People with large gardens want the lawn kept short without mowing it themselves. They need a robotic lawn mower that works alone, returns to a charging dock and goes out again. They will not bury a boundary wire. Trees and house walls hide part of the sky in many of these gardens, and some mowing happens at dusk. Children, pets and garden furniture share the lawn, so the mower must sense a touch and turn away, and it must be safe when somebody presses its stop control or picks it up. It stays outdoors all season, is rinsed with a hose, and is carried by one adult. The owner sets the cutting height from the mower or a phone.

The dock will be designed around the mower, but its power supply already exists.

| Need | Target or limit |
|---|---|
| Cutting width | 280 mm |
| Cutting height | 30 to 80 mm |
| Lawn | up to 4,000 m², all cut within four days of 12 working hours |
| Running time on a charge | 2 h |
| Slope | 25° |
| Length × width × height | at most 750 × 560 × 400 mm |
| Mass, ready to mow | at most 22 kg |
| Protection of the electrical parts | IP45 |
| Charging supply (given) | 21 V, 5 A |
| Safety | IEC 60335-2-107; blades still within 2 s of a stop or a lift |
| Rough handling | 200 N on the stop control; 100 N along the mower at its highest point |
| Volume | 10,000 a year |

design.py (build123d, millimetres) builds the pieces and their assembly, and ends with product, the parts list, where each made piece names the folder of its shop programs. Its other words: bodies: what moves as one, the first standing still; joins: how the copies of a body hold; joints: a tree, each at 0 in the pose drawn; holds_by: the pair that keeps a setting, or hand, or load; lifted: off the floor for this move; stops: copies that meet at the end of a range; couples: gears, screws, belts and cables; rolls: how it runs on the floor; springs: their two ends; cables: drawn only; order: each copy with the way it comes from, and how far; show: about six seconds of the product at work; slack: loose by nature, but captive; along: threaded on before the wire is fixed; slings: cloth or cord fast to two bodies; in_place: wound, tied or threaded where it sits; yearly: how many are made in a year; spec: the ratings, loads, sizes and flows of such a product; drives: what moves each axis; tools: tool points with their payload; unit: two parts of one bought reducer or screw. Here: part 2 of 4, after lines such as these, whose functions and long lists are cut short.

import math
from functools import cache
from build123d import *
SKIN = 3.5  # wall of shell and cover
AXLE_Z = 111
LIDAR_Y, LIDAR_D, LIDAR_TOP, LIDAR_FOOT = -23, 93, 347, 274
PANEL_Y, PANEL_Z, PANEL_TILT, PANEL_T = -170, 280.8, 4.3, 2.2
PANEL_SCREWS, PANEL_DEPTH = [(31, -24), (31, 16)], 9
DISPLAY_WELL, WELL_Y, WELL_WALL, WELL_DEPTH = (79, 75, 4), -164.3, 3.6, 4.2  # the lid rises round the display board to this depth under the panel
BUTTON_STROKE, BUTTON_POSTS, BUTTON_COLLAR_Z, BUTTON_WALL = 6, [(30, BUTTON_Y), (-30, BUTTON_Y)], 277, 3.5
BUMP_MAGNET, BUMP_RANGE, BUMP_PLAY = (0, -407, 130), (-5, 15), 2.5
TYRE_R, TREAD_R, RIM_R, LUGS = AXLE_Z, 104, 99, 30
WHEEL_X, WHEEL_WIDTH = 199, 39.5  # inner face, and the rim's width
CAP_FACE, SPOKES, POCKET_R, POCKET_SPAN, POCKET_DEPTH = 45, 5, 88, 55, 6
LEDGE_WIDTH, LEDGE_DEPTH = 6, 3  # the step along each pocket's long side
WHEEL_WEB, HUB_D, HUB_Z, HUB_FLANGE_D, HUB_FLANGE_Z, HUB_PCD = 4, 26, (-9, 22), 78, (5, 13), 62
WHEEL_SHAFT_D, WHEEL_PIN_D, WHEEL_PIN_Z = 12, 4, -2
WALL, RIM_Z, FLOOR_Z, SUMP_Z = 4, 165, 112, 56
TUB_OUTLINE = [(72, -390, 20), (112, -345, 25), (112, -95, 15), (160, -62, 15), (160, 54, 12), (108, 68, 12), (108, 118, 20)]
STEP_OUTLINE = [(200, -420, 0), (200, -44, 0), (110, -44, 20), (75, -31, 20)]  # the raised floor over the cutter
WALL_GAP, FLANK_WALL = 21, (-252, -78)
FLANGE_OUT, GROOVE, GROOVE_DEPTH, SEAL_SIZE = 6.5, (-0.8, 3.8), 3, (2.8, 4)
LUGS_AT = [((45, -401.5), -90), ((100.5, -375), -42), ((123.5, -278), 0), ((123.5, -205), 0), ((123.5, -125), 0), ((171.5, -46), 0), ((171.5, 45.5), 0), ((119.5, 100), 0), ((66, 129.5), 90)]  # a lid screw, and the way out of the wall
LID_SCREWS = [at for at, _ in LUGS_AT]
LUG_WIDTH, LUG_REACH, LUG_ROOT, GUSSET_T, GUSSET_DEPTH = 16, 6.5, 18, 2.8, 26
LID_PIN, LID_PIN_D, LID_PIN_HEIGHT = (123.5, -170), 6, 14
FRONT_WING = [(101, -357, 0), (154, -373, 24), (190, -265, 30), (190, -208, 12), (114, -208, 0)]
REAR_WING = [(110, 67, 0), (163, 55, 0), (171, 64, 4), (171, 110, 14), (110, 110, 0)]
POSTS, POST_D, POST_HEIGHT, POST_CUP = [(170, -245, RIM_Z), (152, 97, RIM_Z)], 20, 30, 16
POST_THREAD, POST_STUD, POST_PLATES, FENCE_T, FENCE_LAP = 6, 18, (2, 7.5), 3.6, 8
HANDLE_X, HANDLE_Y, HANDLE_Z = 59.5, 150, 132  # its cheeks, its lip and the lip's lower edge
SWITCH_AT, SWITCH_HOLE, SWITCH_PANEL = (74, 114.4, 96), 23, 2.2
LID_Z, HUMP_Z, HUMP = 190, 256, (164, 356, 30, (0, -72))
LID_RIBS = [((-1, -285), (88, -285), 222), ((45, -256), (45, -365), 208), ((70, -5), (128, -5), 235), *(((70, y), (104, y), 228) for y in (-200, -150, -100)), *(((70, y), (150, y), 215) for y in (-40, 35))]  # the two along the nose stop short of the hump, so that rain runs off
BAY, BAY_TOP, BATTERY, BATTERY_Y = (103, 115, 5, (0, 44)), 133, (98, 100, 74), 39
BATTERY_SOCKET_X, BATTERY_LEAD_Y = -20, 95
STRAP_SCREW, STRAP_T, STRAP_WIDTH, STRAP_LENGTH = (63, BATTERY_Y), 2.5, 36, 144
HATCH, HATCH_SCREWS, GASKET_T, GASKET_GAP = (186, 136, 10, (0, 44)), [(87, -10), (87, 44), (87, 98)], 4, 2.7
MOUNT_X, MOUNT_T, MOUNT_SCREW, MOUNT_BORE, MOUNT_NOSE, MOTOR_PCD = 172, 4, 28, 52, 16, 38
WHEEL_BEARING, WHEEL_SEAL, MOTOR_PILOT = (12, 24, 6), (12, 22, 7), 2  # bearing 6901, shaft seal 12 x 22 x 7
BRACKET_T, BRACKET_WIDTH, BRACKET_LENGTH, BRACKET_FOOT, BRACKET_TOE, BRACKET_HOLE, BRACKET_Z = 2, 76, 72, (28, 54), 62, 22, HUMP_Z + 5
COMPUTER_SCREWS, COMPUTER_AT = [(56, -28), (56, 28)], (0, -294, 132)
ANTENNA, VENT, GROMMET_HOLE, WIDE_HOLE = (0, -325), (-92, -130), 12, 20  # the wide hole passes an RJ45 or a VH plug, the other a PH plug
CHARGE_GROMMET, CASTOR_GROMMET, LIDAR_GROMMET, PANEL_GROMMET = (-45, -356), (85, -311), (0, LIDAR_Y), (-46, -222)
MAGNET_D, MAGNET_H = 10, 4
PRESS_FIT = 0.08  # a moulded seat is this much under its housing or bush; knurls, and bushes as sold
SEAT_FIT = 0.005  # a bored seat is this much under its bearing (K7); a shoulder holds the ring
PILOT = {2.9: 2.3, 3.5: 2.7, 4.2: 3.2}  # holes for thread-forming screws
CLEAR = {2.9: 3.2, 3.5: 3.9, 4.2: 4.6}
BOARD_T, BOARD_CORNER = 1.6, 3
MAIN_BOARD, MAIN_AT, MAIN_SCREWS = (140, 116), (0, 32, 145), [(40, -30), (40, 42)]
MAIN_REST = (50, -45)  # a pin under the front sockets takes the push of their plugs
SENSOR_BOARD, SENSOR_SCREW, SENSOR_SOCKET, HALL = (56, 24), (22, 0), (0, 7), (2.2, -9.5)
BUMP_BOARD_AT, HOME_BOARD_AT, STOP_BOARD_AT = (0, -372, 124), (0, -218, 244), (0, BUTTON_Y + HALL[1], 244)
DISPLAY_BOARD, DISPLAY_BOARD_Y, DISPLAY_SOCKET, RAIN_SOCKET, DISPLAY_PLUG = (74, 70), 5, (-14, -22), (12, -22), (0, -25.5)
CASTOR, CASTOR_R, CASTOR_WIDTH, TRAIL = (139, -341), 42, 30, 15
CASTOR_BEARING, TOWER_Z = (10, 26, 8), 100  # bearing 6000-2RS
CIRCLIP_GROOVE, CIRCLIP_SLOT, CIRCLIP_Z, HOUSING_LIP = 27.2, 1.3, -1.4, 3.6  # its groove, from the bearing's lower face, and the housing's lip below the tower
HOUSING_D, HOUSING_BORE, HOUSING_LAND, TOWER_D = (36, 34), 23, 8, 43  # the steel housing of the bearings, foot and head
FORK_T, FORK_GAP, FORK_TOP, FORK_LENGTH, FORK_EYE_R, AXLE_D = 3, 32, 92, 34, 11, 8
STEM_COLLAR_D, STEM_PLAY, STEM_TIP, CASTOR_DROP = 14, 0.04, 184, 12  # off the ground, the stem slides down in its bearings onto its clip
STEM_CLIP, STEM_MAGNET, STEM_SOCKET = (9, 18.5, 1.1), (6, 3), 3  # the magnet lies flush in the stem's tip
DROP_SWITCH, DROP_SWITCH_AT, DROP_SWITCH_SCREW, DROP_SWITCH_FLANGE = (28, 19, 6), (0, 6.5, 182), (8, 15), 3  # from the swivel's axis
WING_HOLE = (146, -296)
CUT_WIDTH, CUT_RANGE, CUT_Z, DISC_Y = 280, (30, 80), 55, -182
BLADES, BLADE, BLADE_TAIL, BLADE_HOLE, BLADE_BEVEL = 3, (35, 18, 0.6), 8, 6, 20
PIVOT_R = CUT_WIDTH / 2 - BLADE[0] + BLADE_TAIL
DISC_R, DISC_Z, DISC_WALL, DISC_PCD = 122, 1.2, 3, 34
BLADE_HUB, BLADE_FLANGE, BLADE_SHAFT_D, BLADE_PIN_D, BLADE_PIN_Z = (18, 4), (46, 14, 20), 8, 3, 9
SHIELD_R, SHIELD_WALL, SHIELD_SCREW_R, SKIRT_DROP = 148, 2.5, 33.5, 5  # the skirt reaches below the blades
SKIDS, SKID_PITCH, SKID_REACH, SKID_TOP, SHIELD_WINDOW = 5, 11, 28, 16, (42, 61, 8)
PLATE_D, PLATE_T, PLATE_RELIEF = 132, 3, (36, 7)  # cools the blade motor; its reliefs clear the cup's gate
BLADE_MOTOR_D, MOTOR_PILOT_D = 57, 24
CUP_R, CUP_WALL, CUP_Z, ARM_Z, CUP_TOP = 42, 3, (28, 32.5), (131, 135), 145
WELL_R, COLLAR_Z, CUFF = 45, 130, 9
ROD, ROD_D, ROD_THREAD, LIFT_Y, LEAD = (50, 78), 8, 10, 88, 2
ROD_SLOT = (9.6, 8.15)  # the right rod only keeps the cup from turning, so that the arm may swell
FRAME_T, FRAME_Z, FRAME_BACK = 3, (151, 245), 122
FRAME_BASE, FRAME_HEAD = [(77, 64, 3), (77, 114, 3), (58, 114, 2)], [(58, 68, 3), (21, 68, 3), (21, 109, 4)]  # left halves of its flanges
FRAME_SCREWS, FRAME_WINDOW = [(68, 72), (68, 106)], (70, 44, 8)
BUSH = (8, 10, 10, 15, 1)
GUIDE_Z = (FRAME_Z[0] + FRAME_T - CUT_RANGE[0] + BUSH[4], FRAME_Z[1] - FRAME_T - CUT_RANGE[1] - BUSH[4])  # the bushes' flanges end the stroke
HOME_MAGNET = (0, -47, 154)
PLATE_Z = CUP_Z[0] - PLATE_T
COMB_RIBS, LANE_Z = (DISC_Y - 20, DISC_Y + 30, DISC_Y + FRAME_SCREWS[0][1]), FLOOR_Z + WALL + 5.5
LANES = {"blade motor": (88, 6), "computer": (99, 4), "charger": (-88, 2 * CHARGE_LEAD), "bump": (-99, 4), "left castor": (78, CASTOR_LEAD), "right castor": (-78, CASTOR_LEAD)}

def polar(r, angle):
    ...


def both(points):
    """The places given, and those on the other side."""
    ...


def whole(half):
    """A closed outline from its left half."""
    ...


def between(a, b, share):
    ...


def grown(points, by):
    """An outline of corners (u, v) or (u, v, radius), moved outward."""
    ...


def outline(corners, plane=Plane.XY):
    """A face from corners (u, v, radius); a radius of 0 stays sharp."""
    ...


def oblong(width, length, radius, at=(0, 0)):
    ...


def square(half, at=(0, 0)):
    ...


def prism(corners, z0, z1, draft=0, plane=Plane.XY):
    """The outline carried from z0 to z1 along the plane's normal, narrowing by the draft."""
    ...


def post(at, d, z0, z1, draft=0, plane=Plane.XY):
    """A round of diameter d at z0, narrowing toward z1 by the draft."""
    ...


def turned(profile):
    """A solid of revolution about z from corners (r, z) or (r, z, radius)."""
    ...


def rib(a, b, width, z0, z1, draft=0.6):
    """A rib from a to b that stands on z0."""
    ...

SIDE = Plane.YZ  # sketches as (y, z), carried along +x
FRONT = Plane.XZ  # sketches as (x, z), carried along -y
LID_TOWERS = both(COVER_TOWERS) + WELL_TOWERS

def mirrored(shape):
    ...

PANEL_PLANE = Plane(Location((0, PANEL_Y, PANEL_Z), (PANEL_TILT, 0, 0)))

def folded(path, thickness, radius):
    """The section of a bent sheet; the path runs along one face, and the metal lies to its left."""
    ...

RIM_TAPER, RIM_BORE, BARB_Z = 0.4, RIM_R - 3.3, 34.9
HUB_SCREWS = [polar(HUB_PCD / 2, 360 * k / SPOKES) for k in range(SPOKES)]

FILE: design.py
def cap_pockets(wall):
    """Five swept pockets, each with a ledge along its long side, grown by wall."""
    sweep = [(*polar(13, POCKET_SPAN + 24), 4.2), (*polar(POCKET_R + 1, 0), 6), (*polar(POCKET_R + 7, POCKET_SPAN / 2), 70), (*polar(POCKET_R + 1, POCKET_SPAN), 6)]
    pocket = prism(grown(sweep, 0.6 * wall + 0.6), CAP_FACE + 1 - wall, CAP_FACE - POCKET_DEPTH - wall, 30)
    apex, corner = (Vector(p[:2]) for p in sweep[:2])
    way = (corner - apex).normalized()
    across, top, edge = Plane(apex, x_dir=(-way.Y, way.X, 0), z_dir=way), CAP_FACE - LEDGE_DEPTH - wall, LEDGE_WIDTH - 0.6 * wall
    ledge = [(-edge, top, 0), (edge, top, 0), (edge + POCKET_DEPTH * math.tan(math.radians(30)), top - POCKET_DEPTH, 0), (-edge, top - POCKET_DEPTH, 0)]
    pocket -= prism(ledge, -RIM_R, 2 * RIM_R, plane=across)
    return [Rot(0, 0, 360 * k / SPOKES) * pocket for k in range(SPOKES)]


CAP_WALL, CAP_SKIRT_R, CAP_SKIRT_Z = 2.2, RIM_R - 4.2, 31


def cap_room(wall):
    return post((0, 0), 2 * (CAP_SKIRT_R - 0.9 * wall), CAP_SKIRT_Z - 1, CAP_FACE - wall, 1) - cap_pockets(wall)


def make_wheel_cap():
    """The bead on its skirt snaps behind the barbs in the wheel's rim."""
    r, z = CAP_SKIRT_R, CAP_SKIRT_Z
    with BuildPart() as cap:
        add(turned([(0, z), (r - 0.4, z), (r + 0.7, z + 2), (r + 0.7, BARB_Z - 0.05), (r, BARB_Z - 0.05), (r + 0.1, WHEEL_WIDTH), (RIM_R + 0.4, WHEEL_WIDTH), (RIM_R + 0.4, WHEEL_WIDTH + 2),
                    (RIM_R - 2.9, WHEEL_WIDTH + 2), (RIM_R - 3.1, CAP_FACE, 1), (0, CAP_FACE)]))
        add(cap_pockets(0), mode=Mode.SUBTRACT)
        add(cap_room(CAP_WALL), mode=Mode.SUBTRACT)
    return cap.part


def make_wheel_ring():
    with BuildPart() as ring:
        add(turned([(RIM_R - 2.8, WHEEL_WIDTH + 2), (RIM_R + 0.4, WHEEL_WIDTH + 2), (RIM_R + 0.3, CAP_FACE - 0.3, 1.2), (RIM_R - 2.7, CAP_FACE - 0.3, 1.2)]))
    return ring.part


def make_wheel_hub():
    (z0, z1), (f0, f1) = HUB_Z, HUB_FLANGE_Z
    with BuildPart() as hub:
        add([post((0, 0), HUB_D, z0, z1), post((0, 0), HUB_FLANGE_D, f0, f1)])
        Hole(WHEEL_SHAFT_D / 2 + 0.01)
        with Locations(HUB_SCREWS):
            Hole(2.5)
        add(post((0, WHEEL_PIN_Z), WHEEL_PIN_D, -HUB_D, HUB_D, plane=SIDE), mode=Mode.SUBTRACT)
    return hub.part


# ---------------------------------------------------------------- chassis
def rim_line(out):
    return grown(whole(TUB_OUTLINE), out)


def band(inner, outer, z0, z1):
    return prism(rim_line(outer), z0, z1) - prism(rim_line(inner), z0, z1)


def tub_form(wall):
    """The tub as a solid body set in by wall: a deep sump behind, a raised floor over the cutter, the battery bay from below."""
    hull = prism(rim_line(0.15 - wall), RIM_Z + wall, SUMP_Z + wall, 1.5)
    step = prism(grown(whole(STEP_OUTLINE), wall + 1.5), SUMP_Z - 1, FLOOR_Z + wall, 1.5)
    bay = prism(grown(oblong(*BAY), wall), SUMP_Z - 1, BAY_TOP + wall, 1)
    return hull - step - bay


def motor_pad():
    """Seat of the left motor mount, outside the tub's wall."""
    root, corners = TUB_OUTLINE[3][0] - 3.2, square(MOUNT_SCREW, (0, AXLE_Z))
    webs = [Solid.make_box(12, 2.8, MOUNT_X - 1 - root, SIDE.offset(root)).moved(Location((0, 27, -1.4))).rotate(Axis.X, angle).moved(Location((0, 0, AXLE_Z))) for angle in (45, 135, 225, 315)]
    return post((0, AXLE_Z), MOUNT_BORE + 8.6, root, MOUNT_X, 0.6, SIDE) + [post(at, 9.5, root, MOUNT_X, 1, SIDE) for at in corners] + webs


def motor_bores():
    return [post((0, AXLE_Z), MOUNT_BORE + 0.3, MOUNT_X, 150, 0.5, SIDE), *(post(at, PILOT[4.2] + 0.1, MOUNT_X, 158, 0.5, SIDE) for at in square(MOUNT_SCREW, (0, AXLE_Z)))]


def fence(at, way):
    """A U that ends the travel of a shell's cup, ahead (-1) or behind (1). Its legs leave the cup side play, and its open end lets water and grit out."""
    (x, y, z), cup = at, POST_CUP / 2 + SKIN
    top, end, half = z + POST_HEIGHT + FENCE_LAP, BUMP_RANGE[way > 0] + way * cup, cup + BUMP_PLAY
    stop = end + way * FENCE_LAP * math.tan(math.radians(2))
    slot = oblong(2 * half, 80, half - 0.5, (x, y + stop - way * 40))
    legs = prism(oblong(4 * half, 60, 0, (x, y + way * (30 - cup / 2))), z, top, 0.6)
    return (prism(grown(slot, FENCE_T), z, top, 0.6) & legs) - prism(slot, top, z, 0.6)


def drop_switch_screws():
    return shifted([DROP_SWITCH_SCREW], (CASTOR[0], CASTOR[1] + DROP_SWITCH_AT[1]))


def left_wings():
    """Shelves at the rim for a castor and two posts, with their ribs and fences, the castor's tower and the bosses of its switch."""
    shelf, (x, y), (px, py, _), (qx, qy, _) = RIM_Z - WALL, CASTOR, *POSTS
    ribs = [((103, -347), (x - 17, y - 7), 118), ((108.5, y + 14), (x - 13, y + 14), 118), ((x + 9, y + 17), (px + 14, py - 17), 136), ((px + 14, py - 18), (px + 14, py + 18), 140),
            *(((108.5, v), (px + 15, v), 136) for v in (py - 17, py + 17)),
            ((104.5, qy - 15), (qx + 15, qy - 15), 140), ((qx - 15, 56), (qx - 15, qy + 11), 140), ((qx - 1, 52.5), (qx + 15, qy - 15), 140)]
    return [prism(FRONT_WING, shelf, RIM_Z), prism(REAR_WING, shelf, RIM_Z), post(CASTOR, TOWER_D, RIM_Z, TOWER_Z, 0.5), fence(POSTS[0], 1), fence(POSTS[1], -1),
            *(rib(a, b, 3, shelf + 1, z) for a, b, z in ribs), *(post(at, 7, RIM_Z - 1, DROP_SWITCH_AT[2], 0.6) for at in drop_switch_screws())]


def lug_plane(at, angle):
    return Plane((*at, 0), x_dir=(*polar(1, angle), 0), z_dir=(0, 0, 1))


def lug_outline(root):
    half = LUG_WIDTH / 2
    return [(-root, -half, 0), (LUG_REACH, -half, 5), (LUG_REACH, half, 5), (-root, half, 0)]


def left_lugs():
    """Each lid screw has a lug, and a gusset on either side that runs down the tub's wall."""
    def gusset(plane, v):
        ring = lambda tip, half, z: Wire.make_polygon([plane.from_local_coords((u, v + w, z)) for u, w in ((-LUG_ROOT, -half), (tip, -half), (tip, half), (-LUG_ROOT, half))])
        return Solid.make_loft([ring(1, GUSSET_T / 2, RIM_Z - WALL + 1), ring(-12, GUSSET_T / 2 - 0.3, RIM_Z - GUSSET_DEPTH)], ruled=True)

    planes, side = [lug_plane(*lug) for lug in LUGS_AT], (LUG_WIDTH - GUSSET_T) / 2 - 0.2
    return [prism(lug_outline(LUG_ROOT / 2), RIM_Z, RIM_Z - WALL, 1, plane) for plane in planes] + [gusset(plane, v) for plane in planes for v in (side, -side)]


def outer_walls():
    """The tub's second wall along the flanks beside the cutter, which takes knocks, and the carrying handle at the tail: a pocket, open downward, for four fingers."""
    shelf, flank, tail = RIM_Z - WALL, TUB_OUTLINE[1][0], TUB_OUTLINE[-1][1]
    x, (y0, y1) = flank + WALL_GAP, FLANK_WALL
    sides = [prism(oblong(WALL_GAP + 2, y1 - y0, 0, (flank + WALL_GAP / 2 + 1, (y0 + y1) / 2)), shelf, RIM_Z), rib((x, y0), (x, y1), 3.4, shelf + 1, FLOOR_Z + 1),
             *(rib((flank - 3, v), (x + 0.7, v), 3, shelf + 1, FLOOR_Z + 3) for v in (y0 + 6, (y0 + y1) / 2))]
    pocket = oblong(2 * HANDLE_X - WALL, 2 * (HANDLE_Y - tail) - WALL, 8, (0, tail))
    handle = prism(grown(pocket, WALL + 0.6), RIM_Z, HANDLE_Z, 1) - prism(pocket, HANDLE_Z, shelf, 1)
    handle = handle.fillet(1.5, handle.edges().group_by(Axis.Z)[0]) - prism(oblong(4 * HANDLE_X, 80, 0, (0, tail - 43)), HANDLE_Z, RIM_Z)
    return sides + [mirrored(part) for part in sides] + [handle]


def switch_seat(behind=10):
    """The main switch's hole in the tail wall, and the spot face round it."""
    x, y, z = SWITCH_AT
    return post((x, z), SWITCH_HOLE + 5, -y, -y - behind, -1, FRONT) + post((x, z), SWITCH_HOLE, -y - 1, -y + SWITCH_PANEL + 1, plane=FRONT)


def castor_bores():
    """Two lands for the housing's knurls; the step over the lower one takes the wheel's load."""
    (foot, head), step, neck = (d - PRESS_FIT for d in HOUSING_D), TOWER_Z + HOUSING_LAND, RIM_Z - HOUSING_LAND
    return [post(CASTOR, foot, TOWER_Z, step), post(CASTOR, head + 0.1, neck, step, -0.5), post(CASTOR, head, neck, RIM_Z)]


def shifted(places, by):
    return [(x + by[0], y + by[1]) for x, y in both(places)]


def tub_bosses():
    """Screw bosses inside the tub: place, screw, root and top."""
    return ([(at, 4.2, FLOOR_Z + WALL, FRAME_Z[0]) for at in shifted(FRAME_SCREWS, (0, DISC_Y))] + [(at, 2.9, BAY_TOP + WALL, MAIN_AT[2]) for at in shifted(MAIN_SCREWS, MAIN_AT)]
            + [(at, 2.9, FLOOR_Z + WALL, BUMP_BOARD_AT[2]) for at in shifted([SENSOR_SCREW], BUMP_BOARD_AT)] + [(at, 3.5, FLOOR_Z + WALL, COMPUTER_AT[2]) for at in shifted(COMPUTER_SCREWS, COMPUTER_AT)])


def battery_ribs():
    """Ribs under the bay's ceiling that locate the battery."""
    x, y = BATTERY[0] / 2 + 0.1, BATTERY[1] / 2 + 0.1
    sides = [((s * x, BATTERY_Y + v), (s * (BAY[0] / 2 + 1), BATTERY_Y + v)) for s in (1, -1) for v in (-32, 32)]
    ends = [((u, BATTERY_Y + s * y), (u, BAY[3][1] + s * (BAY[1] / 2 + 1))) for s in (1, -1) for u in (-32, 32)]
    return [rib(a, b, 2.8, BAY_TOP + 1, BAY_TOP - 30) for a, b in sides + ends]


def make_tub():
    floor, under = FLOOR_Z + WALL, both([STRAP_SCREW] + HATCH_SCREWS)
    pin = Pos(*LID_PIN, RIM_Z) * turned([(0, -1), (LID_PIN_D / 2, -1), (LID_PIN_D / 2 - 0.06, WALL), (LID_PIN_D / 4, LID_PIN_HEIGHT, 1), (0, LID_PIN_HEIGHT)])
    left = left_wings() + left_lugs() + [motor_pad(), pin]
    with BuildPart() as tub:
        add(tub_form(0))
        add(prism(rim_line(FLANGE_OUT), RIM_Z, RIM_Z - 6, 1))
        add(left)
        add([mirrored(part) for part in left])
        add(outer_walls())
        add(tub_form(WALL), mode=Mode.SUBTRACT)
        add(band(*GROOVE, RIM_Z - GROOVE_DEPTH, RIM_Z + 1), mode=Mode.SUBTRACT)
        # Floor ribs, the cutter's well and the bosses
        add([rib((x, -372), (x, -52), 2.8, floor - 1, floor + 12) for x, _ in both(FRAME_SCREWS[:1])] + [rib((-108.5, y), (108.5, y), 2.8, floor - 1, floor + 11) for y in (-330, -290, -250)])
        add([rib((s * 66, y), (s * 108.5, y), 2.8, floor - 1, floor + 11) for s in (1, -1) for y in COMB_RIBS])
        add([prism(oblong(width - 0.4, 6, 0.3, (x, y)), floor + 2, floor + 12, -0.6) for x, width in LANES.values() for y in COMB_RIBS], mode=Mode.SUBTRACT)
        add(post((0, DISC_Y), 2 * WELL_R + 6.3, floor - 1, COLLAR_Z, 0.6))
        add([post(at, 2.2 * d, z0 - 1, z1, 0.6) for at, d, z0, z1 in tub_bosses()] + [post(at, 8.6, SUMP_Z + 1, SUMP_Z + 16, 1) for at in under])
        add([post(at, 5.5, FLOOR_Z, FRAME_Z[0] - 18, 1) for at in shifted(FRAME_SCREWS, (0, DISC_Y))], mode=Mode.SUBTRACT)
        add([post(at, PILOT[d] + 0.1, z1, max(z0 - 1, z1 - 15), 0.5) for at, d, z0, z1 in tub_bosses()] + [post(at, PILOT[4.2] + 0.1, SUMP_Z, SUMP_Z + 13.5, 0.5) for at in under], mode=Mode.SUBTRACT)
        add([post((0, DISC_Y), 2 * WELL_R + 0.3, COLLAR_Z, FLOOR_Z, 0.6), post(CHARGE_GROMMET, WIDE_HOLE, floor, FLOOR_Z, 0.6), switch_seat()], mode=Mode.SUBTRACT)
        # Each castor switch's lead goes down through its wing and up through the floor
        add([post(at, GROMMET_HOLE, floor, FLOOR_Z, 0.6) for at in both([CASTOR_GROMMET])] + [post(at, GROMMET_HOLE, RIM_Z - WALL, RIM_Z, 0.6) for at in both([WING_HOLE])], mode=Mode.SUBTRACT)
        add([post(at, PILOT[2.9] + 0.1, DROP_SWITCH_AT[2], DROP_SWITCH_AT[2] - 10, 0.5) for at in both(drop_switch_screws())], mode=Mode.SUBTRACT)
        add(battery_ribs() + [post(at, 4.5, BAY_TOP + WALL - 1, MAIN_AT[2], 1) for at in shifted([MAIN_REST], MAIN_AT)])
        add(prism(oblong(26, 9, 4, (0, BATTERY_LEAD_Y)), BAY_TOP + WALL + 1, BAY_TOP - 1, 1), mode=Mode.SUBTRACT)
        add([post(at, CLEAR[4.2], RIM_Z - 6, RIM_Z) for at in both(LID_SCREWS)] + [post(at, POST_THREAD + 0.6, RIM_Z - WALL, RIM_Z) for at in both(POSTS)], mode=Mode.SUBTRACT)
        add(castor_bores() + motor_bores(), mode=Mode.SUBTRACT)
        add([mirrored(bore) for bore in castor_bores() + motor_bores()], mode=Mode.SUBTRACT)
    return tub.part


def make_lid_seal():
    """Drawn at its free height; the lid squeezes it by a quarter."""
    middle, (width, height) = sum(GROOVE) / 2, SEAL_SIZE
    with BuildPart() as seal:
        add(band(middle - width / 2, middle + width / 2, 0, height))
    return seal.part


def lid_form(wall):
    """The lid as a solid body set in by wall: a low deck, a hump over lift and main board, a well round the display board, four towers for the cover and three for the inlay."""
    deck = prism(rim_line(-0.5 - wall + 0.1 * wall), RIM_Z - wall, LID_Z - wall, 6)
    hump = prism(grown(oblong(*HUMP), -wall), LID_Z - 6, HUMP_Z - wall, 4)
    well = prism(grown(oblong(*DISPLAY_WELL, (0, WELL_Y)), WELL_WALL - 0.9 * wall), PANEL_Z, HUMP_Z - 6, -0.6)
    well -= prism(oblong(200, 200, 0), wall / 4 - WELL_DEPTH, 20, plane=PANEL_PLANE)
    return deck + hump + well + [post(at, 19 - 1.8 * wall, z - wall, LID_Z - 6, -2) for *at, z in LID_TOWERS]


def lid_bosses():
    """Screw bosses under the hump: place, screw and lower end."""
    return [(at, 2.9, board[2]) for board in (HOME_BOARD_AT, STOP_BOARD_AT) for at in shifted([SENSOR_SCREW], board)]


BRACKET_SCREWS = [(x, LIDAR_Y + s * y) for x, y in both([BRACKET_FOOT]) for s in (1, -1)]


def make_lid():
    roof, planes = HUMP_Z - WALL, [lug_plane(*lug) for lug in LUGS_AT]
    # Each screw's boss stands on an ear, and a rib ties it to the wall; two more ears take the tub's pins
    ears = [prism(lug_outline(LUG_ROOT / 2), RIM_Z, RIM_Z + WALL - 0.5, 2, plane) for plane in planes + [lug_plane(LID_PIN, 0)]] + [post(at, 9.5, RIM_Z, RIM_Z + 16, 1) for at in LID_SCREWS]
    ears += [prism(oblong(LUG_ROOT, GUSSET_T, 0, (-LUG_ROOT / 2, 0)), RIM_Z + 1, RIM_Z + 15, 0.6, plane) for plane in planes]
    with BuildPart() as lid:
        add(lid_form(0))
        add(prism(rim_line(FLANGE_OUT), RIM_Z, RIM_Z + WALL, 2))
        add(ears + [mirrored(part) for part in ears])
        add([rib((s * a[0], a[1]), (s * b[0], b[1]), 3, LID_Z - 1, z) for s in (1, -1) for a, b, z in LID_RIBS])
        add(lid_form(WALL), mode=Mode.SUBTRACT)
        add([post(at, 2.2 * d, roof + 1, z, 1) for at, d, z in lid_bosses()] + [post(at, 9, roof + 1, z, 1) for at in BRACKET_SCREWS for z in (BRACKET_Z, BRACKET_Z - 14.5)])
        add([post(at, 5.1, HUMP_Z, HUMP_Z + 22, 0.5) for at in BUTTON_POSTS])
        add([post(at, PILOT[d] + 0.1, z, roof + 1, 0.5) for at, d, z in lid_bosses()] + [post(at, PILOT[4.2] + 0.1, BRACKET_Z, BRACKET_Z - 12.5, 0.5) for at in BRACKET_SCREWS], mode=Mode.SUBTRACT)
        add([post(at, PILOT[4.2] + 0.1, RIM_Z, RIM_Z + 13.5, 0.5) for at in both(LID_SCREWS)] + [post(at, CLEAR[4.2], z - WALL, z) for *at, z in LID_TOWERS], mode=Mode.SUBTRACT)
        add([post(at, GROMMET_HOLE, z, z - WALL, 0.6) for at, z in [(ANTENNA, LID_Z), (VENT, LID_Z), (PANEL_GROMMET, HUMP_Z)]] + [post(LIDAR_GROMMET, WIDE_HOLE, HUMP_Z, roof, 0.6)], mode=Mode.SUBTRACT)
        add([post(at, LID_PIN_D + 0.8, RIM_Z, RIM_Z + WALL, 2) for at in both([LID_PIN])], mode=Mode.SUBTRACT)
    return lid.part


HATCH_DISH, HATCH_WALL, HATCH_DEPTH, GASKET_EDGES = (148, 118, 6, HATCH[3]), 3, 10, (1.9, 7.9)


def make_battery_hatch():
    """Its pads bear on the tub at z = 0, and set the gasket's squeeze; a low fence keeps the gasket in place."""
    face = -GASKET_GAP
    with BuildPart() as hatch:
        add(prism(oblong(*HATCH), face, face - HATCH_WALL, 2))
        add(prism(grown(oblong(*HATCH_DISH), HATCH_WALL), face - 1, -HATCH_DEPTH - HATCH_WALL, 5))
        add(prism(grown(oblong(*HATCH_DISH), GASKET_EDGES[0] - 0.05), face, -0.5, 2))
        add([prism(oblong(*HATCH_DISH), face, -HATCH_DEPTH, 5), prism(oblong(*HATCH_DISH), face, 0, -2)], mode=Mode.SUBTRACT)
        add([post(at, 8.4, face, 0, 2) for at in both(HATCH_SCREWS)])
        with Locations(both(HATCH_SCREWS)):
            Hole(CLEAR[4.2] / 2)
    return hatch.part


def make_hatch_gasket():
    """Closed-cell EPDM sponge, soft enough not to bow the hatch; drawn at its free height, and squeezed by a third."""
    with BuildPart() as gasket:
        with BuildSketch():
            add(outline(grown(oblong(*HATCH_DISH), GASKET_EDGES[1])))
            add(outline(grown(oblong(*HATCH_DISH), GASKET_EDGES[0])), mode=Mode.SUBTRACT)
        extrude(amount=GASKET_T)
    return gasket.part


def make_battery_strap():
    with BuildPart() as strap:
        with BuildSketch():
            RectangleRounded(STRAP_LENGTH, STRAP_WIDTH, 3)
            with GridLocations(2 * STRAP_SCREW[0], 1, 2, 1):
                Circle(CLEAR[4.2] / 2, mode=Mode.SUBTRACT)
        extrude(amount=STRAP_T)
    return strap.part


def make_battery():
    """Twenty-five upright 18650 cells between two trays; the upper one holds the protection board and an XT60 socket that opens downward."""
    width, length, height = BATTERY
    with BuildPart() as battery:
        add([prism(oblong(width, length, 5), 0, 8), prism(oblong(width, length, 5), height - 16, height)])
        add(prism(oblong(16, 9.5, 1, (BATTERY_SOCKET_X, length / 2 + 3.75)), height - 16, height))
        with Locations((0, 0, height / 2)), GridLocations(19, 19, 5, 5):
            Cylinder(9.2, 65)
    return battery.part


BATTERY_PAD, PAD_T = (80, 80, 6), 4


def make_battery_pad():
    with BuildPart() as pad:
        with BuildSketch():
            RectangleRounded(*BATTERY_PAD)
        extrude(amount=PAD_T)
    return pad.part


# ---------------------------------------------------------------- wheel drive; z runs outward from the mount's inner face
MOTOR_SCREWS = [polar(MOTOR_PCD / 2, 90 * k) for k in range(4)]
BEARING_SEAT_Z = MOTOR_PILOT + WHEEL_BEARING[2]
ORING_BORE, CUP_ORING_BORE, ORING_CORD, ORING_DEPTH, ORING_REBATE = 54, 56, 2, 1.5, 2.7


def o_ring_groove(bore, face, way):
    r, floor = (bore + ORING_CORD) / 2, face + way * ORING_DEPTH
    return turned([(r - 1.4, face), (r - 1.25, floor), (r + 1.25, floor), (r + 1.4, face)])


def make_motor_mount():
    spigot, bore, seal = MOUNT_BORE / 2 - 0.1, (WHEEL_BEARING[1] - SEAT_FIT) / 2, WHEEL_SEAL[1] / 2
    with BuildPart() as mount:
        add(prism(oblong(2 * MOUNT_SCREW + 14, 2 * MOUNT_SCREW + 14, 7), 0, MOUNT_T, 3))
        add(turned([(0, 1), (16.2, 1), (16.2, MOUNT_T), (14.9, MOUNT_T, 1), (14.4, MOUNT_NOSE, 1), (0, MOUNT_NOSE)]))
        add(turned([(23, 0), (23.3, -4), (spigot - 0.8, -4), (spigot - 0.2, -3.2), (spigot, 0)]))
        with PolarLocations(0, 4, 45):
            add(rib((13, 0), (32, 0), 3, MOUNT_T, MOUNT_T + 5, 3))
        add(turned([(0, 0), (bore + 0.4, 0), (bore, 0.4), (bore, BEARING_SEAT_Z), (seal, BEARING_SEAT_Z), (seal, MOUNT_NOSE - 0.9), (seal + 0.4, MOUNT_NOSE), (0, MOUNT_NOSE)]), mode=Mode.SUBTRACT)
        add(o_ring_groove(ORING_BORE, 0, 1), mode=Mode.SUBTRACT)
        add([post(at, CLEAR[4.2], 0, MOUNT_T, -3) for at in square(MOUNT_SCREW)] + [post(at, 4.2, 0, MOUNT_T, -3) for at in MOTOR_SCREWS], mode=Mode.SUBTRACT)
    return mount.part


def make_gear_motor():
    """Three planetary stages in a 45 mm ring gear, a 42 mm brushless motor, and the Hall sensors' cap."""
    with BuildPart() as motor:
        add(turned([(6.1, MOTOR_PILOT - 0.5), (10, MOTOR_PILOT - 0.5), (10.5, MOTOR_PILOT), (11.95, MOTOR_PILOT), (11.95, 0), (22.5, 0, 0.8), (22.5, -48), (21, -49), (21, -98), (20.5, -98), (20.5, -110, 2), (0, -110), (0, -20.2), (6.1, -20.2)]))
        add([post(at, 4, 0, -9) for at in MOTOR_SCREWS], mode=Mode.SUBTRACT)
    return motor.part


def make_gear_motor_shaft():
    out = WHEEL_X - MOUNT_X
    with BuildPart() as shaft:
        add(post((0, 0), WHEEL_SHAFT_D, -20, out + HUB_Z[1]))
        chamfer(shaft.edges().sort_by(Axis.Z)[-1], 0.8)
        add(post((0, out + WHEEL_PIN_Z), WHEEL_PIN_D, -10, 10, plane=SIDE), mode=Mode.SUBTRACT)
    return shaft.part


# ---------------------------------------------------------------- castors; the swivel's axis is z, from the ground
def fork_side():
    """The outline of a leg, as (y, z)."""
    half, knee = FORK_LENGTH / 2, FORK_TOP - 4 * FORK_T
    return [(-half, FORK_TOP, 0), (-half, knee, 8), (TRAIL - FORK_EYE_R + 3, CASTOR_R - FORK_EYE_R, 8), (TRAIL + FORK_EYE_R + 3, CASTOR_R - FORK_EYE_R, 8), (half, knee, 8), (half, FORK_TOP, 0)]


def make_castor_fork():
    half, under = FORK_GAP / 2, FORK_TOP - FORK_T
    with BuildPart() as fork:
        add(prism(folded([(-half, 10), (-half, under), (half, under), (half, 10)], FORK_T, FORK_T), -50, 50, plane=FRONT))
        add(prism(fork_side(), -30, 30, plane=SIDE), mode=Mode.INTERSECT)
        add([post((0, 0), CASTOR_BEARING[0] + 0.2, under, FORK_TOP), post((TRAIL, CASTOR_R), AXLE_D + 0.2, -30, 30, plane=SIDE)], mode=Mode.SUBTRACT)
    return fork.part


STEM_GROOVE = (RIM_Z + CASTOR_DROP, RIM_Z + CASTOR_DROP + STEM_CLIP[2] + 0.05)


def stem_profile():
    r, collar, groove, socket, (g0, g1) = (CASTOR_BEARING[0] - STEM_PLAY) / 2, STEM_COLLAR_D / 2, STEM_CLIP[0] / 2, STEM_MAGNET[0] / 2 + 0.05, STEM_GROOVE
    spigot, foot = CASTOR_BEARING[0] / 2, FORK_TOP - FORK_T - 1
    return [(0, foot), (spigot, foot), (spigot, FORK_TOP), (collar, FORK_TOP), (collar, TOWER_Z), (r, TOWER_Z), (r, g0), (groove, g0), (groove, g1), (r, g1),
            (r, STEM_TIP - 0.6), (r - 0.6, STEM_TIP), (socket, STEM_TIP), (socket, STEM_TIP - STEM_SOCKET), (0, STEM_TIP - STEM_SOCKET)]


def make_castor_stem():
    with BuildPart() as stem:
        add(turned(stem_profile()))
    return stem.part


def make_castor_housing():
    """Its foot and head are knurled, and bite into the tub's tower."""
    (foot, head), bore, seat, width, c = (d / 2 for d in HOUSING_D), HOUSING_BORE / 2, (CASTOR_BEARING[1] - SEAT_FIT) / 2, CASTOR_BEARING[2], 0.4
    top = RIM_Z - TOWER_Z
    with BuildPart() as housing:
        add(turned([(seat + c, -HOUSING_LIP), (foot, -HOUSING_LIP), (foot, HOUSING_LAND), (head, HOUSING_LAND), (head, top - c), (head - c, top), (seat + c, top), (seat, top - c), (seat, top - width),
                    (bore, top - width), (bore, width), (seat, width), (seat, c - HOUSING_LIP)]))
        add(post((0, 0), CIRCLIP_GROOVE, CIRCLIP_Z, CIRCLIP_Z + CIRCLIP_SLOT), mode=Mode.SUBTRACT)
    return housing.part


SPACER = (11, 14, RIM_Z - TOWER_Z - 2 * CASTOR_BEARING[2])


def make_castor_spacer():
    """Stands between the inner rings, leads the stem from one into the other, and holds its grease."""
    bore, outside, length = SPACER
    with BuildPart() as spacer:
        add(post((0, 0), outside, 0, length))
        Hole(bore / 2)
    return spacer.part


def make_castor_wheel():
    half, bore = CASTOR_WIDTH / 2, AXLE_D / 2 + 0.12
    side = [(bore + 0.15, half + 0.5), (7, half + 0.5), (7.3, 1.5, 1), (CASTOR_R - 3.9, 1.5, 1), (CASTOR_R - 3.6, half), (CASTOR_R - 1.8, half), (CASTOR_R - 0.4, half - 5, 12)]
    with BuildPart() as wheel:
        add(turned(side + [(CASTOR_R, 0)] + [(r, -z, *rest) for r, z, *rest in side[::-1]] + [(bore, 0)]))
        with PolarLocations(0, 6):
            add([rib((6, 0), (CASTOR_R - 2, 0), 2, 0, way * (half - 6)) for way in (1, -1)])
    return wheel.part


AXLE_GRIP, AXLE_HEAD, CLIP = FORK_GAP + 2 * FORK_T + 0.3, (12, 2.5), (7, 14, 0.9)

def axle_profile():
    r, (head, top), groove = AXLE_D / 2, AXLE_HEAD, -AXLE_GRIP - CLIP[2] - 0.05
    return [(0, top), (head / 2 - 0.5, top), (head / 2, top - 0.5), (head / 2, 0), (r, 0), (r, -AXLE_GRIP), (CLIP[0] / 2, -AXLE_GRIP), (CLIP[0] / 2, groove), (r, groove),
            (r, groove - 2), (r - 0.5, groove - 2.5), (0, groove - 2.5)]


def make_castor_axle():
    with BuildPart() as axle:
        add(turned(axle_profile()))
    return axle.part


# ---------------------------------------------------------------- cutter; the origin is on the disc's axis, level with the blades
BLADE_MOTOR_SCREWS = MOTOR_SCREWS
SHIELD_SCREWS = [polar(SHIELD_SCREW_R, 45 + 90 * k) for k in range(4)]
DISC_SCREWS = [polar(DISC_PCD / 2, 360 * (k + 0.5) / BLADES) for k in range(BLADES)]


def cup_form(wall):
    """The cup as a solid body set in by wall; its outside ends under the arm."""
    return post((0, 0), 2 * (CUP_R - 0.9 * wall), ARM_Z[0] + 5 * wall, CUP_Z[0] + wall * (CUP_Z[1] - CUP_Z[0]) / CUP_WALL, 0.55)


def make_motor_cup():
    """Houses the blade motor; its arm rides on the left rod in two bushes, on the right one in a slot, and carries the lift nut."""
    (x, y), (a0, a1), (g0, g1), (_, magnet_y, magnet_z) = ROD, ARM_Z, GUIDE_Z, HOME_MAGNET
    seat = BUSH[2] - BUSH[4] + 0.3
    arm = whole([(40, -52, 30), (x + 9, y - 4, 30), (x + 9, y + 10, 8), (12, LIFT_Y + 14, 20)])
    with BuildPart() as cup:
        add([cup_form(0), post((0, 0), 2 * CUP_R, a0, CUP_TOP, 1), prism(arm, a0, a1, 2)])
        add([post(at, 16, a0, z, 0.6) for at in both([ROD]) for z in (g0, g1)] + [post((0, LIFT_Y), 14, a0, a0 - 5, 1)] + [post(at, 6, a0, a0 - 5, 1) for at in NUT_SCREWS])
        add([rib(a, b, 2.4, a1 - 1, CUP_TOP - 1) for s in (1, -1) for a, b in (((s * 38, 12), (s * x, y - 6)), ((s * 15, 37), (s * 15, LIFT_Y + 8)), ((s * 15, y), (s * (x - 6), y)))])
        add(turned([(CUP_R + 1.85, a0), (CUP_R + 2, a0 - 6), (CUP_R + 2.6, a0 - 7), (CUP_R + 3.9, a0 - 7), (CUP_R + 4.1, a0)]))
        add(cup_form(CUP_WALL), mode=Mode.SUBTRACT)
        add(post((0, magnet_y), 13.6, a0, magnet_z, 0.6))
        add([post((0, magnet_y), 9, magnet_z, a1, 0.6), post((0, magnet_y), MAGNET_D + 0.15, magnet_z, magnet_z - MAGNET_H, 0.6)], mode=Mode.SUBTRACT)
        add([post(at, 7.6, CUP_Z[1] - 1, CUP_Z[0] + 14, 1) for at in SHIELD_SCREWS] + [rib(between((0, 0), at, 1.08), between((0, 0), at, 1.17), 2.4, CUP_Z[1] - 1, CUP_Z[0] + 12) for at in SHIELD_SCREWS])
        add([post(at, PILOT[3.5] + 0.1, CUP_Z[0], CUP_Z[0] + 12, 0.5) for at in SHIELD_SCREWS] + [post(at, PILOT[2.9] + 0.05, a1, a0 - 5, 0.5) for at in NUT_SCREWS], mode=Mode.SUBTRACT)
        add(prism(oblong(10.6, 30, 5.2, (0, LIFT_Y + 9.7)), a1, a0 - 5, 0.6), mode=Mode.SUBTRACT)
        # The motor comes up through the floor; an O-ring in a rebate seals round it, and the motor plate closes the rebate
        add([post((0, 0), BLADE_MOTOR_D + 0.5, *CUP_Z, 0.6), post((0, 0), BLADE_MOTOR_D + 2 * ORING_DEPTH + 0.1, CUP_Z[0], CUP_Z[0] + ORING_REBATE, 0.6)], mode=Mode.SUBTRACT)
        add([post(ROD, BUSH[1] - PRESS_FIT, g0, g0 + seat), post(ROD, BUSH[1] - PRESS_FIT, g1 - seat, g1), post(ROD, 9.2, g1 - seat, g0 + seat, 0.6)], mode=Mode.SUBTRACT)
        add([prism(oblong(*ROD_SLOT, 3, (-x, y)), a1, z, -0.6) for z in (g0, g1)], mode=Mode.SUBTRACT)
    return cup.part


def plate_holes():
    """Place and diameter of the holes in the motor plate."""
    r, d = PLATE_RELIEF
    return [((0, 0), MOTOR_PILOT_D + 0.2), *((at, 4.4) for at in BLADE_MOTOR_SCREWS), *((at, CLEAR[3.5]) for at in SHIELD_SCREWS), *((polar(r, 90 * k), d) for k in range(4))]


def make_motor_plate():
    """Carries the blade motor, and takes its heat out of the sealed room into the disc's draught."""
    with BuildPart() as plate:
        with BuildSketch():
            Circle(PLATE_D / 2)
            for at, d in plate_holes():
                with Locations(at):
                    Circle(d / 2, mode=Mode.SUBTRACT)
        extrude(amount=PLATE_T)
    return plate.part


def make_blade_motor():
    r, pilot = BLADE_MOTOR_D / 2, MOTOR_PILOT_D / 2
    with BuildPart() as motor:
        add(turned([(4.1, -MOTOR_PILOT), (pilot, -MOTOR_PILOT), (pilot, 0), (r, 0, 0.3), (r, 10, 0.4), (r - 0.5, 10), (r - 0.5, 62), (r, 62), (r, 72, 1), (20, 72), (20, 80, 2), (0, 80), (0, 20.2), (4.1, 20.2)]))
        add([post(at, 4, 0, 9) for at in BLADE_MOTOR_SCREWS], mode=Mode.SUBTRACT)
    return motor.part


def make_blade_motor_shaft():
    with BuildPart() as shaft:
        add(post((0, 0), BLADE_SHAFT_D, BLADE_HUB[1], CUP_Z[0] + 20))
        chamfer(shaft.edges().sort_by(Axis.Z)[0], 0.5)
        add(post((0, BLADE_PIN_Z), BLADE_PIN_D, -10, 10, plane=SIDE), mode=Mode.SUBTRACT)
    return shaft.part


HUB_CHAMFER = 0.5


def make_disc_hub():
    (boss, z0), (flange, z1, z2), c = BLADE_HUB, BLADE_FLANGE, HUB_CHAMFER
    with BuildPart() as hub:
        add(turned([(0, z0), (boss / 2 - c, z0), (boss / 2, z0 + c), (boss / 2, z1), (flange / 2 - c, z1), (flange / 2, z1 + c), (flange / 2, z2), (0, z2)]))
        Hole(BLADE_SHAFT_D / 2 + 0.01)
        with Locations(DISC_SCREWS):
            Hole(2)
        add(post((0, BLADE_PIN_Z), BLADE_PIN_D, -boss, boss, plane=SIDE), mode=Mode.SUBTRACT)
    return hub.part


def disc_line(up):
    """The disc's underside, raised by up: flat at the hub, dished, flat at the blades."""
    top = BLADE_FLANGE[1] - DISC_WALL
    return [(40, top + up, 15), (88, DISC_Z + up, 15)]


def make_cutting_disc():
    top, bore = BLADE_FLANGE[1], BLADE_HUB[0] / 2 + 0.2
    with BuildPart() as disc:
        add(turned([(bore, top - 0.5), (bore + 0.5, top), *disc_line(DISC_WALL), (DISC_R - 2.8, DISC_Z + DISC_WALL, 1), (DISC_R - 2.5, DISC_Z + 7), (DISC_R - 0.2, DISC_Z + 7), (DISC_R, DISC_Z),
                    *disc_line(0)[::-1], (bore + 2.6, top - DISC_WALL), (bore + 2.4, BLADE_HUB[1] + 1), (bore - 0.09, BLADE_HUB[1] + 1)]))
        with PolarLocations(0, 4 * BLADES, 15):
            add(prism([(56, 9, 0), (90, 3, 0), (DISC_R - 1.5, 3, 0), (DISC_R - 1.5, DISC_Z + 6, 0), (56, 10.5, 0)], -1, 1, plane=FRONT))
        with PolarLocations(PIVOT_R, BLADES):
            add(post((0, 0), 10.4, DISC_Z + 1, DISC_Z + 11, 1))
            add(post((0, 0), 5, DISC_Z, DISC_Z + 8.6), mode=Mode.SUBTRACT)
        with Locations(DISC_SCREWS):
            Hole(2.2)
    return disc.part


def make_blade():
    """A razor blade, ground on both long edges from above; the origin is its pivot."""
    length, width, t = BLADE
    ground = t / math.tan(math.radians(BLADE_BEVEL))
    with BuildPart() as blade:
        add(prism([(-width / 2, 0, 0), (width / 2, 0, 0), (width / 2 - ground, t, 0), (ground - width / 2, t, 0)], -BLADE_TAIL, length - BLADE_TAIL, plane=SIDE))
        Hole(BLADE_HOLE / 2)
    return blade.part


BLADE_SCREW_HEAD, BLADE_SCREW_LENGTH, BLADE_SCREW_KEY, BLADE_SCREW_BLANK = (9, 3), 7, (3, 1.9), 3.55  # M4, rolled on its blank


def blade_screw_profile(thread_d=4):
    head, shoulder = BLADE_SCREW_HEAD[0] / 2, BLADE_HOLE / 2 - 0.2
    return [(0, -BLADE_SCREW_HEAD[1]), (head - 0.8, -BLADE_SCREW_HEAD[1]), (head, 0.8 - BLADE_SCREW_HEAD[1]), (head, 0), (shoulder, 0), (shoulder, DISC_Z), (BLADE_SCREW_BLANK / 2, DISC_Z),
            (BLADE_SCREW_BLANK / 2, DISC_Z + 0.5), (thread_d / 2, DISC_Z + 0.8), (thread_d / 2, DISC_Z + BLADE_SCREW_LENGTH), (0, DISC_Z + BLADE_SCREW_LENGTH)]


def make_blade_screw():
    """Its shoulder seats on the disc, so that the blade swings freely."""
    with BuildPart() as screw:
        add(turned(blade_screw_profile()))
        with BuildSketch(Plane.XY.offset(-BLADE_SCREW_HEAD[1])):
            RegularPolygon(BLADE_SCREW_KEY[0] / 2, 6, major_radius=False)
        extrude(amount=BLADE_SCREW_KEY[1], mode=Mode.SUBTRACT)
    return screw.part


def shield_line(down):
    """The shield's upper face, lowered by down."""
    return [(70, PLATE_Z - down, 30), (SHIELD_R - 3 - 0.8 * down, 18 - down, 8 - down), (SHIELD_R - down, -SKIRT_DROP)]


def under_skids():
    """All that lies under the skids' ramp, ahead of the skirt."""
    ramp = turned([(SHIELD_R, -SKIRT_DROP), (SHIELD_R + SKID_REACH, SKID_TOP - 3), (SHIELD_R + 2 * SKID_REACH, SKID_TOP - 3), (SHIELD_R + 2 * SKID_REACH, -SKIRT_DROP)])
    return ramp & prism([(0, 0, 0), *((*polar(300, side * SKIDS * SKID_PITCH / 2 - 90), 0) for side in (-1, 1))], -SKIRT_DROP, SKID_TOP, 3)


def make_shield():
    top, seat, (r0, r1, windows) = PLATE_Z, PLATE_D / 2 + 0.3, SHIELD_WINDOW
    window = [(*polar(r, side * 135 / windows), 4) for r, side in ((r0, -1), (r1 + 2, -1), (r1 + 2, 1), (r0, 1))]
    with BuildPart() as shield:
        # Skids ahead of the skirt lift the nose over a root or a kerb
        with PolarLocations(0, SKIDS, -90 - (SKIDS - 1) * SKID_PITCH / 2, SKIDS * SKID_PITCH):
            add(rib((SHIELD_R - 8, 0), (SHIELD_R + SKID_REACH, 0), 3.2, -SKIRT_DROP, SKID_TOP, 1))
        add([under_skids(), turned([(0, -SKIRT_DROP), (0, top - 1), *shield_line(1)])], mode=Mode.SUBTRACT)
        add(turned([(26, top), (seat, top), (seat + 0.2, top + PLATE_T), (seat + 1.8, top + PLATE_T), (seat + 2, top), *shield_line(0), *shield_line(SHIELD_WALL)[::-1], (28, top - SHIELD_WALL), (27.8, top - 8), (26.2, top - 8)]))
        with PolarLocations(0, 12):
            add(prism([(74, top - 1.5, 0), (SHIELD_R - 14, 18, 0), (SHIELD_R - 14, 21, 0), (74, top + 1, 0)], -0.8, 0.8, plane=FRONT))
        # The disc's draught reaches the motor plate through these windows
        with PolarLocations(0, windows):
            add(prism(window, top - SHIELD_WALL, top, 2), mode=Mode.SUBTRACT)
        with Locations(SHIELD_SCREWS):
            Hole(CLEAR[3.5] / 2)
        # A driver reaches the four lid screws that lie over the shield
        with Locations([(x, y - DISC_Y) for x, y in both(LID_SCREWS[3:5])]):
            Hole(5)
    return shield.part


BELLOWS_WALL, BELLOWS_FOLDS, BELLOWS_R = 1.2, 4, (47, 59)
CUFF_R, TIE_Z, TIE_WIDTH = (WELL_R + 2.8, CUP_R - 0.15), COLLAR_Z - 9, 4.8


def bellows_line(out):
    """The inside of the bellows at mid stroke, from the tub's collar up to the cup, moved outward by out."""
    z0, z1 = COLLAR_Z + 1, CUT_Z + ARM_Z[0] - CUFF - 1
    step, slant = (z1 - z0) / (2 * BELLOWS_FOLDS), 1.7
    folds = [(BELLOWS_R[k % 2] + slant * out - 1.5 * (k % 2), z0 + k * step, 1.1 + (0.7 * out - 0.4) * (k % 2 * 2 - 1)) for k in range(1, 2 * BELLOWS_FOLDS)]
    low, high = (r + out for r in CUFF_R)
    return [(low, FLOOR_Z + WALL), (low, z0 - 0.8 * out), *folds, (high, z1 + 0.8 * out), (high, z1 + CUFF + 1)]


def make_bellows():
    with BuildPart() as bellows:
        add(turned(bellows_line(0) + bellows_line(BELLOWS_WALL)[::-1]))
        # Two beads keep the tie in place; the third is squeezed into the groove under the cup's arm
        for r, z in ((CUFF_R[0], TIE_Z - 1.6), (CUFF_R[0], TIE_Z + TIE_WIDTH + 0.1), (CUFF_R[1], CUT_Z + ARM_Z[0] - 3)):
            add(turned([(r + 0.5, z), (r + 2.4, z, 0.5), (r + 2.4, z + 1.5, 0.5), (r + 0.5, z + 1.5)]))
    return bellows.part


def frame_holes():
    """Place and diameter of the holes in the lift frame's base, and of those in its head."""
    rods = [(at, 4.4) for at in both([ROD])]
    motor = [((0, LIFT_Y), STEPPER_SCREW_PILOT + 0.2)] + [(at, 3.4) for at in square(STEPPER_SCREW_P / 2, (0, LIFT_Y))]
    return motor + rods + [(at, CLEAR[4.2]) for at in both(FRAME_SCREWS)], rods


def make_lift_frame():
    """A C of sheet steel: the motor hangs under its base, the rods stand between base and head."""
    (z0, z1), middle, back = FRAME_Z, sum(FRAME_Z) / 2, [(FRAME_HEAD[0][0], FRAME_BACK + 5, 0)]
    with BuildPart() as frame:
        add(prism(folded([(0, z0), (FRAME_BACK, z0), (FRAME_BACK, z1), (0, z1)], FRAME_T, FRAME_T), -100, 100, plane=SIDE))
        add(prism(whole(FRAME_BASE + back), z0, middle) + prism(whole(back + FRAME_HEAD), middle, z1), mode=Mode.INTERSECT)
        add(prism(oblong(*FRAME_WINDOW, (0, middle)), -FRAME_BACK - 1, FRAME_T + 1 - FRAME_BACK, plane=FRONT), mode=Mode.SUBTRACT)
        for holes, z in zip(frame_holes(), (z0, z1 - FRAME_T)):
            add([post(at, d, z, z + FRAME_T) for at, d in holes], mode=Mode.SUBTRACT)
    return frame.part


ROD_LENGTH = FRAME_Z[1] - FRAME_Z[0] - 2 * FRAME_T
ROD_PLAY, ROD_DRILL = 0.1, 14  # a bush closes by 0.05 as it is pressed in


def make_guide_rod():
    with BuildPart() as rod:
        add(post((0, 0), ROD_D - ROD_PLAY, 0, ROD_LENGTH))
        chamfer(rod.edges().filter_by(GeomType.CIRCLE), 0.5)
        for end, way in ((0, 1), (ROD_LENGTH, -1)):
            add([post((0, 0), 4, end, end + way * ROD_THREAD), post((0, 0), 3.3, end, end + way * ROD_DRILL)], mode=Mode.SUBTRACT)
    return rod.part


# ---------------------------------------------------------------- boards
def bare_board(size, holes, y=0):
    with BuildPart() as board:
        with BuildSketch():
            with Locations((0, y)):
                RectangleRounded(*size, BOARD_CORNER)
            with Locations(both(holes)):
                Circle(CLEAR[2.9] / 2, mode=Mode.SUBTRACT)
        extrude(amount=BOARD_T)
    return board.part


def make_main_board():
    return bare_board(MAIN_BOARD, MAIN_SCREWS)


def make_sensor_board():
    return bare_board(SENSOR_BOARD, [SENSOR_SCREW])


def make_display_board():
    return bare_board(DISPLAY_BOARD, PANEL_SCREWS, DISPLAY_BOARD_Y)


# ---------------------------------------------------------------- bought units and standard parts
# NEMA 17 stepper with a Tr8 x 2 screw and its nut
STEPPER_SCREW_S = 42.3  # side of the square flange
STEPPER_SCREW_L = 34  # body length behind the flange's face
STEPPER_SCREW_P = 31  # pitch of the four screw holes
STEPPER_SCREW_HOLE = 3  # tapped screw hole's thread
STEPPER_SCREW_DEEP = 4.5  # depth of the screw hole
STEPPER_SCREW_PILOT = 22  # centring boss's diameter
STEPPER_SCREW_PH = 2  # centring boss's height
STEPPER_SCREW_D = 8  # screw's outer diameter
STEPPER_SCREW_SL = 100  # screw's length from the flange's face
STEPPER_SCREW_FRONT = 8  # front end cap's thickness
STEPPER_SCREW_REAR = 9  # rear end cap's thickness
STEPPER_SCREW_CH = 4.5  # chamfer of the four corners
STEPPER_SCREW_NUT = 22  # nut flange's diameter
STEPPER_SCREW_NT = 3.5  # nut flange's thickness
STEPPER_SCREW_NB = 10.2  # nut barrel's diameter
STEPPER_SCREW_NL = 15  # nut's whole length
STEPPER_SCREW_NP = 16  # circle of the nut's four screw holes
STEPPER_SCREW_NH = 3.5  # nut's screw hole
NUT_SCREWS = both([(STEPPER_SCREW_NP / 2, LIFT_Y)])
NUT_SEAT = (STEPPER_SCREW_SL + STEPPER_SCREW_PH + STEPPER_SCREW_NL) / 2 - 1.5 - STEPPER_SCREW_NT  # the underside of the nut's flange


def make_stepper_screw_caps():
    with BuildPart() as caps:
        with Locations((0, 0, -STEPPER_SCREW_FRONT / 2)):
            Box(STEPPER_SCREW_S, STEPPER_SCREW_S, STEPPER_SCREW_FRONT)
        with Locations((0, 0, STEPPER_SCREW_REAR / 2 - STEPPER_SCREW_L)):
            Box(STEPPER_SCREW_S, STEPPER_SCREW_S, STEPPER_SCREW_REAR)
        chamfer(caps.edges().filter_by(Axis.Z), STEPPER_SCREW_CH)
        with Locations((0, 0, STEPPER_SCREW_PH / 2)):
            Cylinder(STEPPER_SCREW_PILOT / 2, STEPPER_SCREW_PH)
        with Locations((0, 0, STEPPER_SCREW_PH)):
            Hole(STEPPER_SCREW_D / 2 + 0.1, STEPPER_SCREW_PH + STEPPER_SCREW_FRONT - 1)
        with Locations(*[(x, y, 0) for x in (-STEPPER_SCREW_P / 2, STEPPER_SCREW_P / 2) for y in (-STEPPER_SCREW_P / 2, STEPPER_SCREW_P / 2)]):
            Hole(STEPPER_SCREW_HOLE / 2, STEPPER_SCREW_DEEP)
        with Locations(*[(x, y, -STEPPER_SCREW_L + 0.6) for x in (-STEPPER_SCREW_P / 2, STEPPER_SCREW_P / 2) for y in (-STEPPER_SCREW_P / 2, STEPPER_SCREW_P / 2)]):
            Cylinder((STEPPER_SCREW_S - STEPPER_SCREW_P) / 4, 1.2, mode=Mode.SUBTRACT)  # the case screws' heads lie in these
        with Locations((0, -STEPPER_SCREW_S / 2, STEPPER_SCREW_REAR * 0.6 - STEPPER_SCREW_L)):
            Box(16, 12, 5, mode=Mode.SUBTRACT)  # socket for the leads' plug
        with Locations(*[Location((2 * k - 5, -STEPPER_SCREW_S / 2 + 3.5, STEPPER_SCREW_REAR * 0.6 - STEPPER_SCREW_L), (90, 0, 0)) for k in range(6)]):
            Cylinder(0.3, 5.5)  # its six pins
    return caps.part


def make_stepper_screw_stator():
    with BuildPart() as stator:
        with Locations((0, 0, (STEPPER_SCREW_REAR - STEPPER_SCREW_L - STEPPER_SCREW_FRONT) / 2)):
            Box(STEPPER_SCREW_S, STEPPER_SCREW_S, STEPPER_SCREW_L - STEPPER_SCREW_FRONT - STEPPER_SCREW_REAR)
        chamfer(stator.edges().filter_by(Axis.Z), STEPPER_SCREW_CH)
    return stator.part


def make_stepper_screw_screw():
    low = 1.2 - STEPPER_SCREW_FRONT
    with BuildPart() as screw:
        with Locations((0, 0, (STEPPER_SCREW_SL + low) / 2)):
            Cylinder(STEPPER_SCREW_D / 2, STEPPER_SCREW_SL - low)
        chamfer(screw.edges().group_by(Axis.Z)[-1], 0.8)
    return screw.part


def make_stepper_screw_nut():
    mid = (STEPPER_SCREW_SL + STEPPER_SCREW_PH) / 2
    with BuildPart() as nut:
        with Locations((0, 0, mid)):
            Cylinder(STEPPER_SCREW_NB / 2, STEPPER_SCREW_NL)
        with Locations((0, 0, mid + STEPPER_SCREW_NL / 2 - 1.5 - STEPPER_SCREW_NT / 2)):
            Cylinder(STEPPER_SCREW_NUT / 2, STEPPER_SCREW_NT)
            with PolarLocations(STEPPER_SCREW_NP / 2, 4):
                Cylinder(STEPPER_SCREW_NH / 2, STEPPER_SCREW_NT, mode=Mode.SUBTRACT)
        with Locations((0, 0, mid)):
            Cylinder(STEPPER_SCREW_D / 2 + 0.05, STEPPER_SCREW_NL, mode=Mode.SUBTRACT)
    return nut.part


def make_computer():
    """A closed module with a finned heat spreader; its flange lies on z = 0."""
    x, y = COMPUTER_SCREWS[1]
    with BuildPart() as computer:
        add([prism(oblong(2 * x + 10, 2 * y + 10, 4), 0, 2), prism(oblong(2 * x - 12, 2 * y + 10, 3), 2, 18)])
        with Locations((0, 0, 22)), GridLocations(8, 1, 12, 1):
            Box(2, 2 * y, 8)
        with Locations(both(COMPUTER_SCREWS)):
            Hole(CLEAR[3.5] / 2)
    return computer.part


def revolved(profile):
    with BuildPart() as part:
        add(turned(profile))
    return part.part


def tube(bore, outside, z0, z1):
    return revolved([(bore / 2, z0), (outside / 2, z0), (outside / 2, z1), (bore / 2, z1)])


def pan_screw(d, length, head, height, tip=0.6):
    """Cross-recessed pan head; a thread-forming screw has a long tip."""
    with BuildPart() as screw:
        add(turned([(0, -length), (max(d / 2 - tip / 2, 0.35), -length), (d / 2, tip - length), (d / 2, 0), (head / 2, 0), (head / 2, height / 2), (head / 3, height), (0, height)]))
        with Locations((0, 0, height)):
            Box(head / 2, head / 9, height, mode=Mode.SUBTRACT)
            Box(head / 9, head / 2, height, mode=Mode.SUBTRACT)
    return screw.part


def tapping_screw(d, length):
    return pan_screw(d, length, 1.9 * d, 0.83 * d, 0.8 * d)


def machine_screw(d, length):
    return pan_screw(d, length, *{3: (5.6, 2.4), 4: (8, 3.1), 5: (9.5, 3.7), 6: (12, 4.6)}[d])


def nut(d, flats, metal, height):
    with BuildPart() as part:
        with BuildSketch():
            RegularPolygon(flats / 2, 6, major_radius=False)
        extrude(amount=metal)
        if height > metal:
            add(post((0, 0), 0.94 * flats, metal, height, 12))
        Hole(d / 2)
    return part.part


def bearing_rings(bore, outside, width):
    split = bore + 0.32 * (outside - bore)
    return tube(bore, split, 0, width), revolved([(split / 2 + 0.05, 0.3), (outside / 2 - 1.9, 0.3), (outside / 2 - 1.9, 0), (outside / 2, 0), (outside / 2, width), (outside / 2 - 1.9, width), (outside / 2 - 1.9, width - 0.3), (split / 2 + 0.05, width - 0.3)])


def make_shaft_seal():
    bore, outside, width = (v / k for v, k in zip(WHEEL_SEAL, (2, 2, 1)))
    return revolved([(outside, 0), (outside, width), (bore + 0.8, width), (bore, 2), (bore + 1.2, 1), (bore + 2, width - 1.5), (outside - 1.3, width - 1.5), (outside - 1.3, 0)])


def make_o_ring(bore):
    with BuildPart() as ring:
        Torus((bore + ORING_CORD) / 2, ORING_CORD / 2)
    return ring.part


def spring_pin(d, length):
    return tube(0.6 * d, d, -length / 2, length / 2)
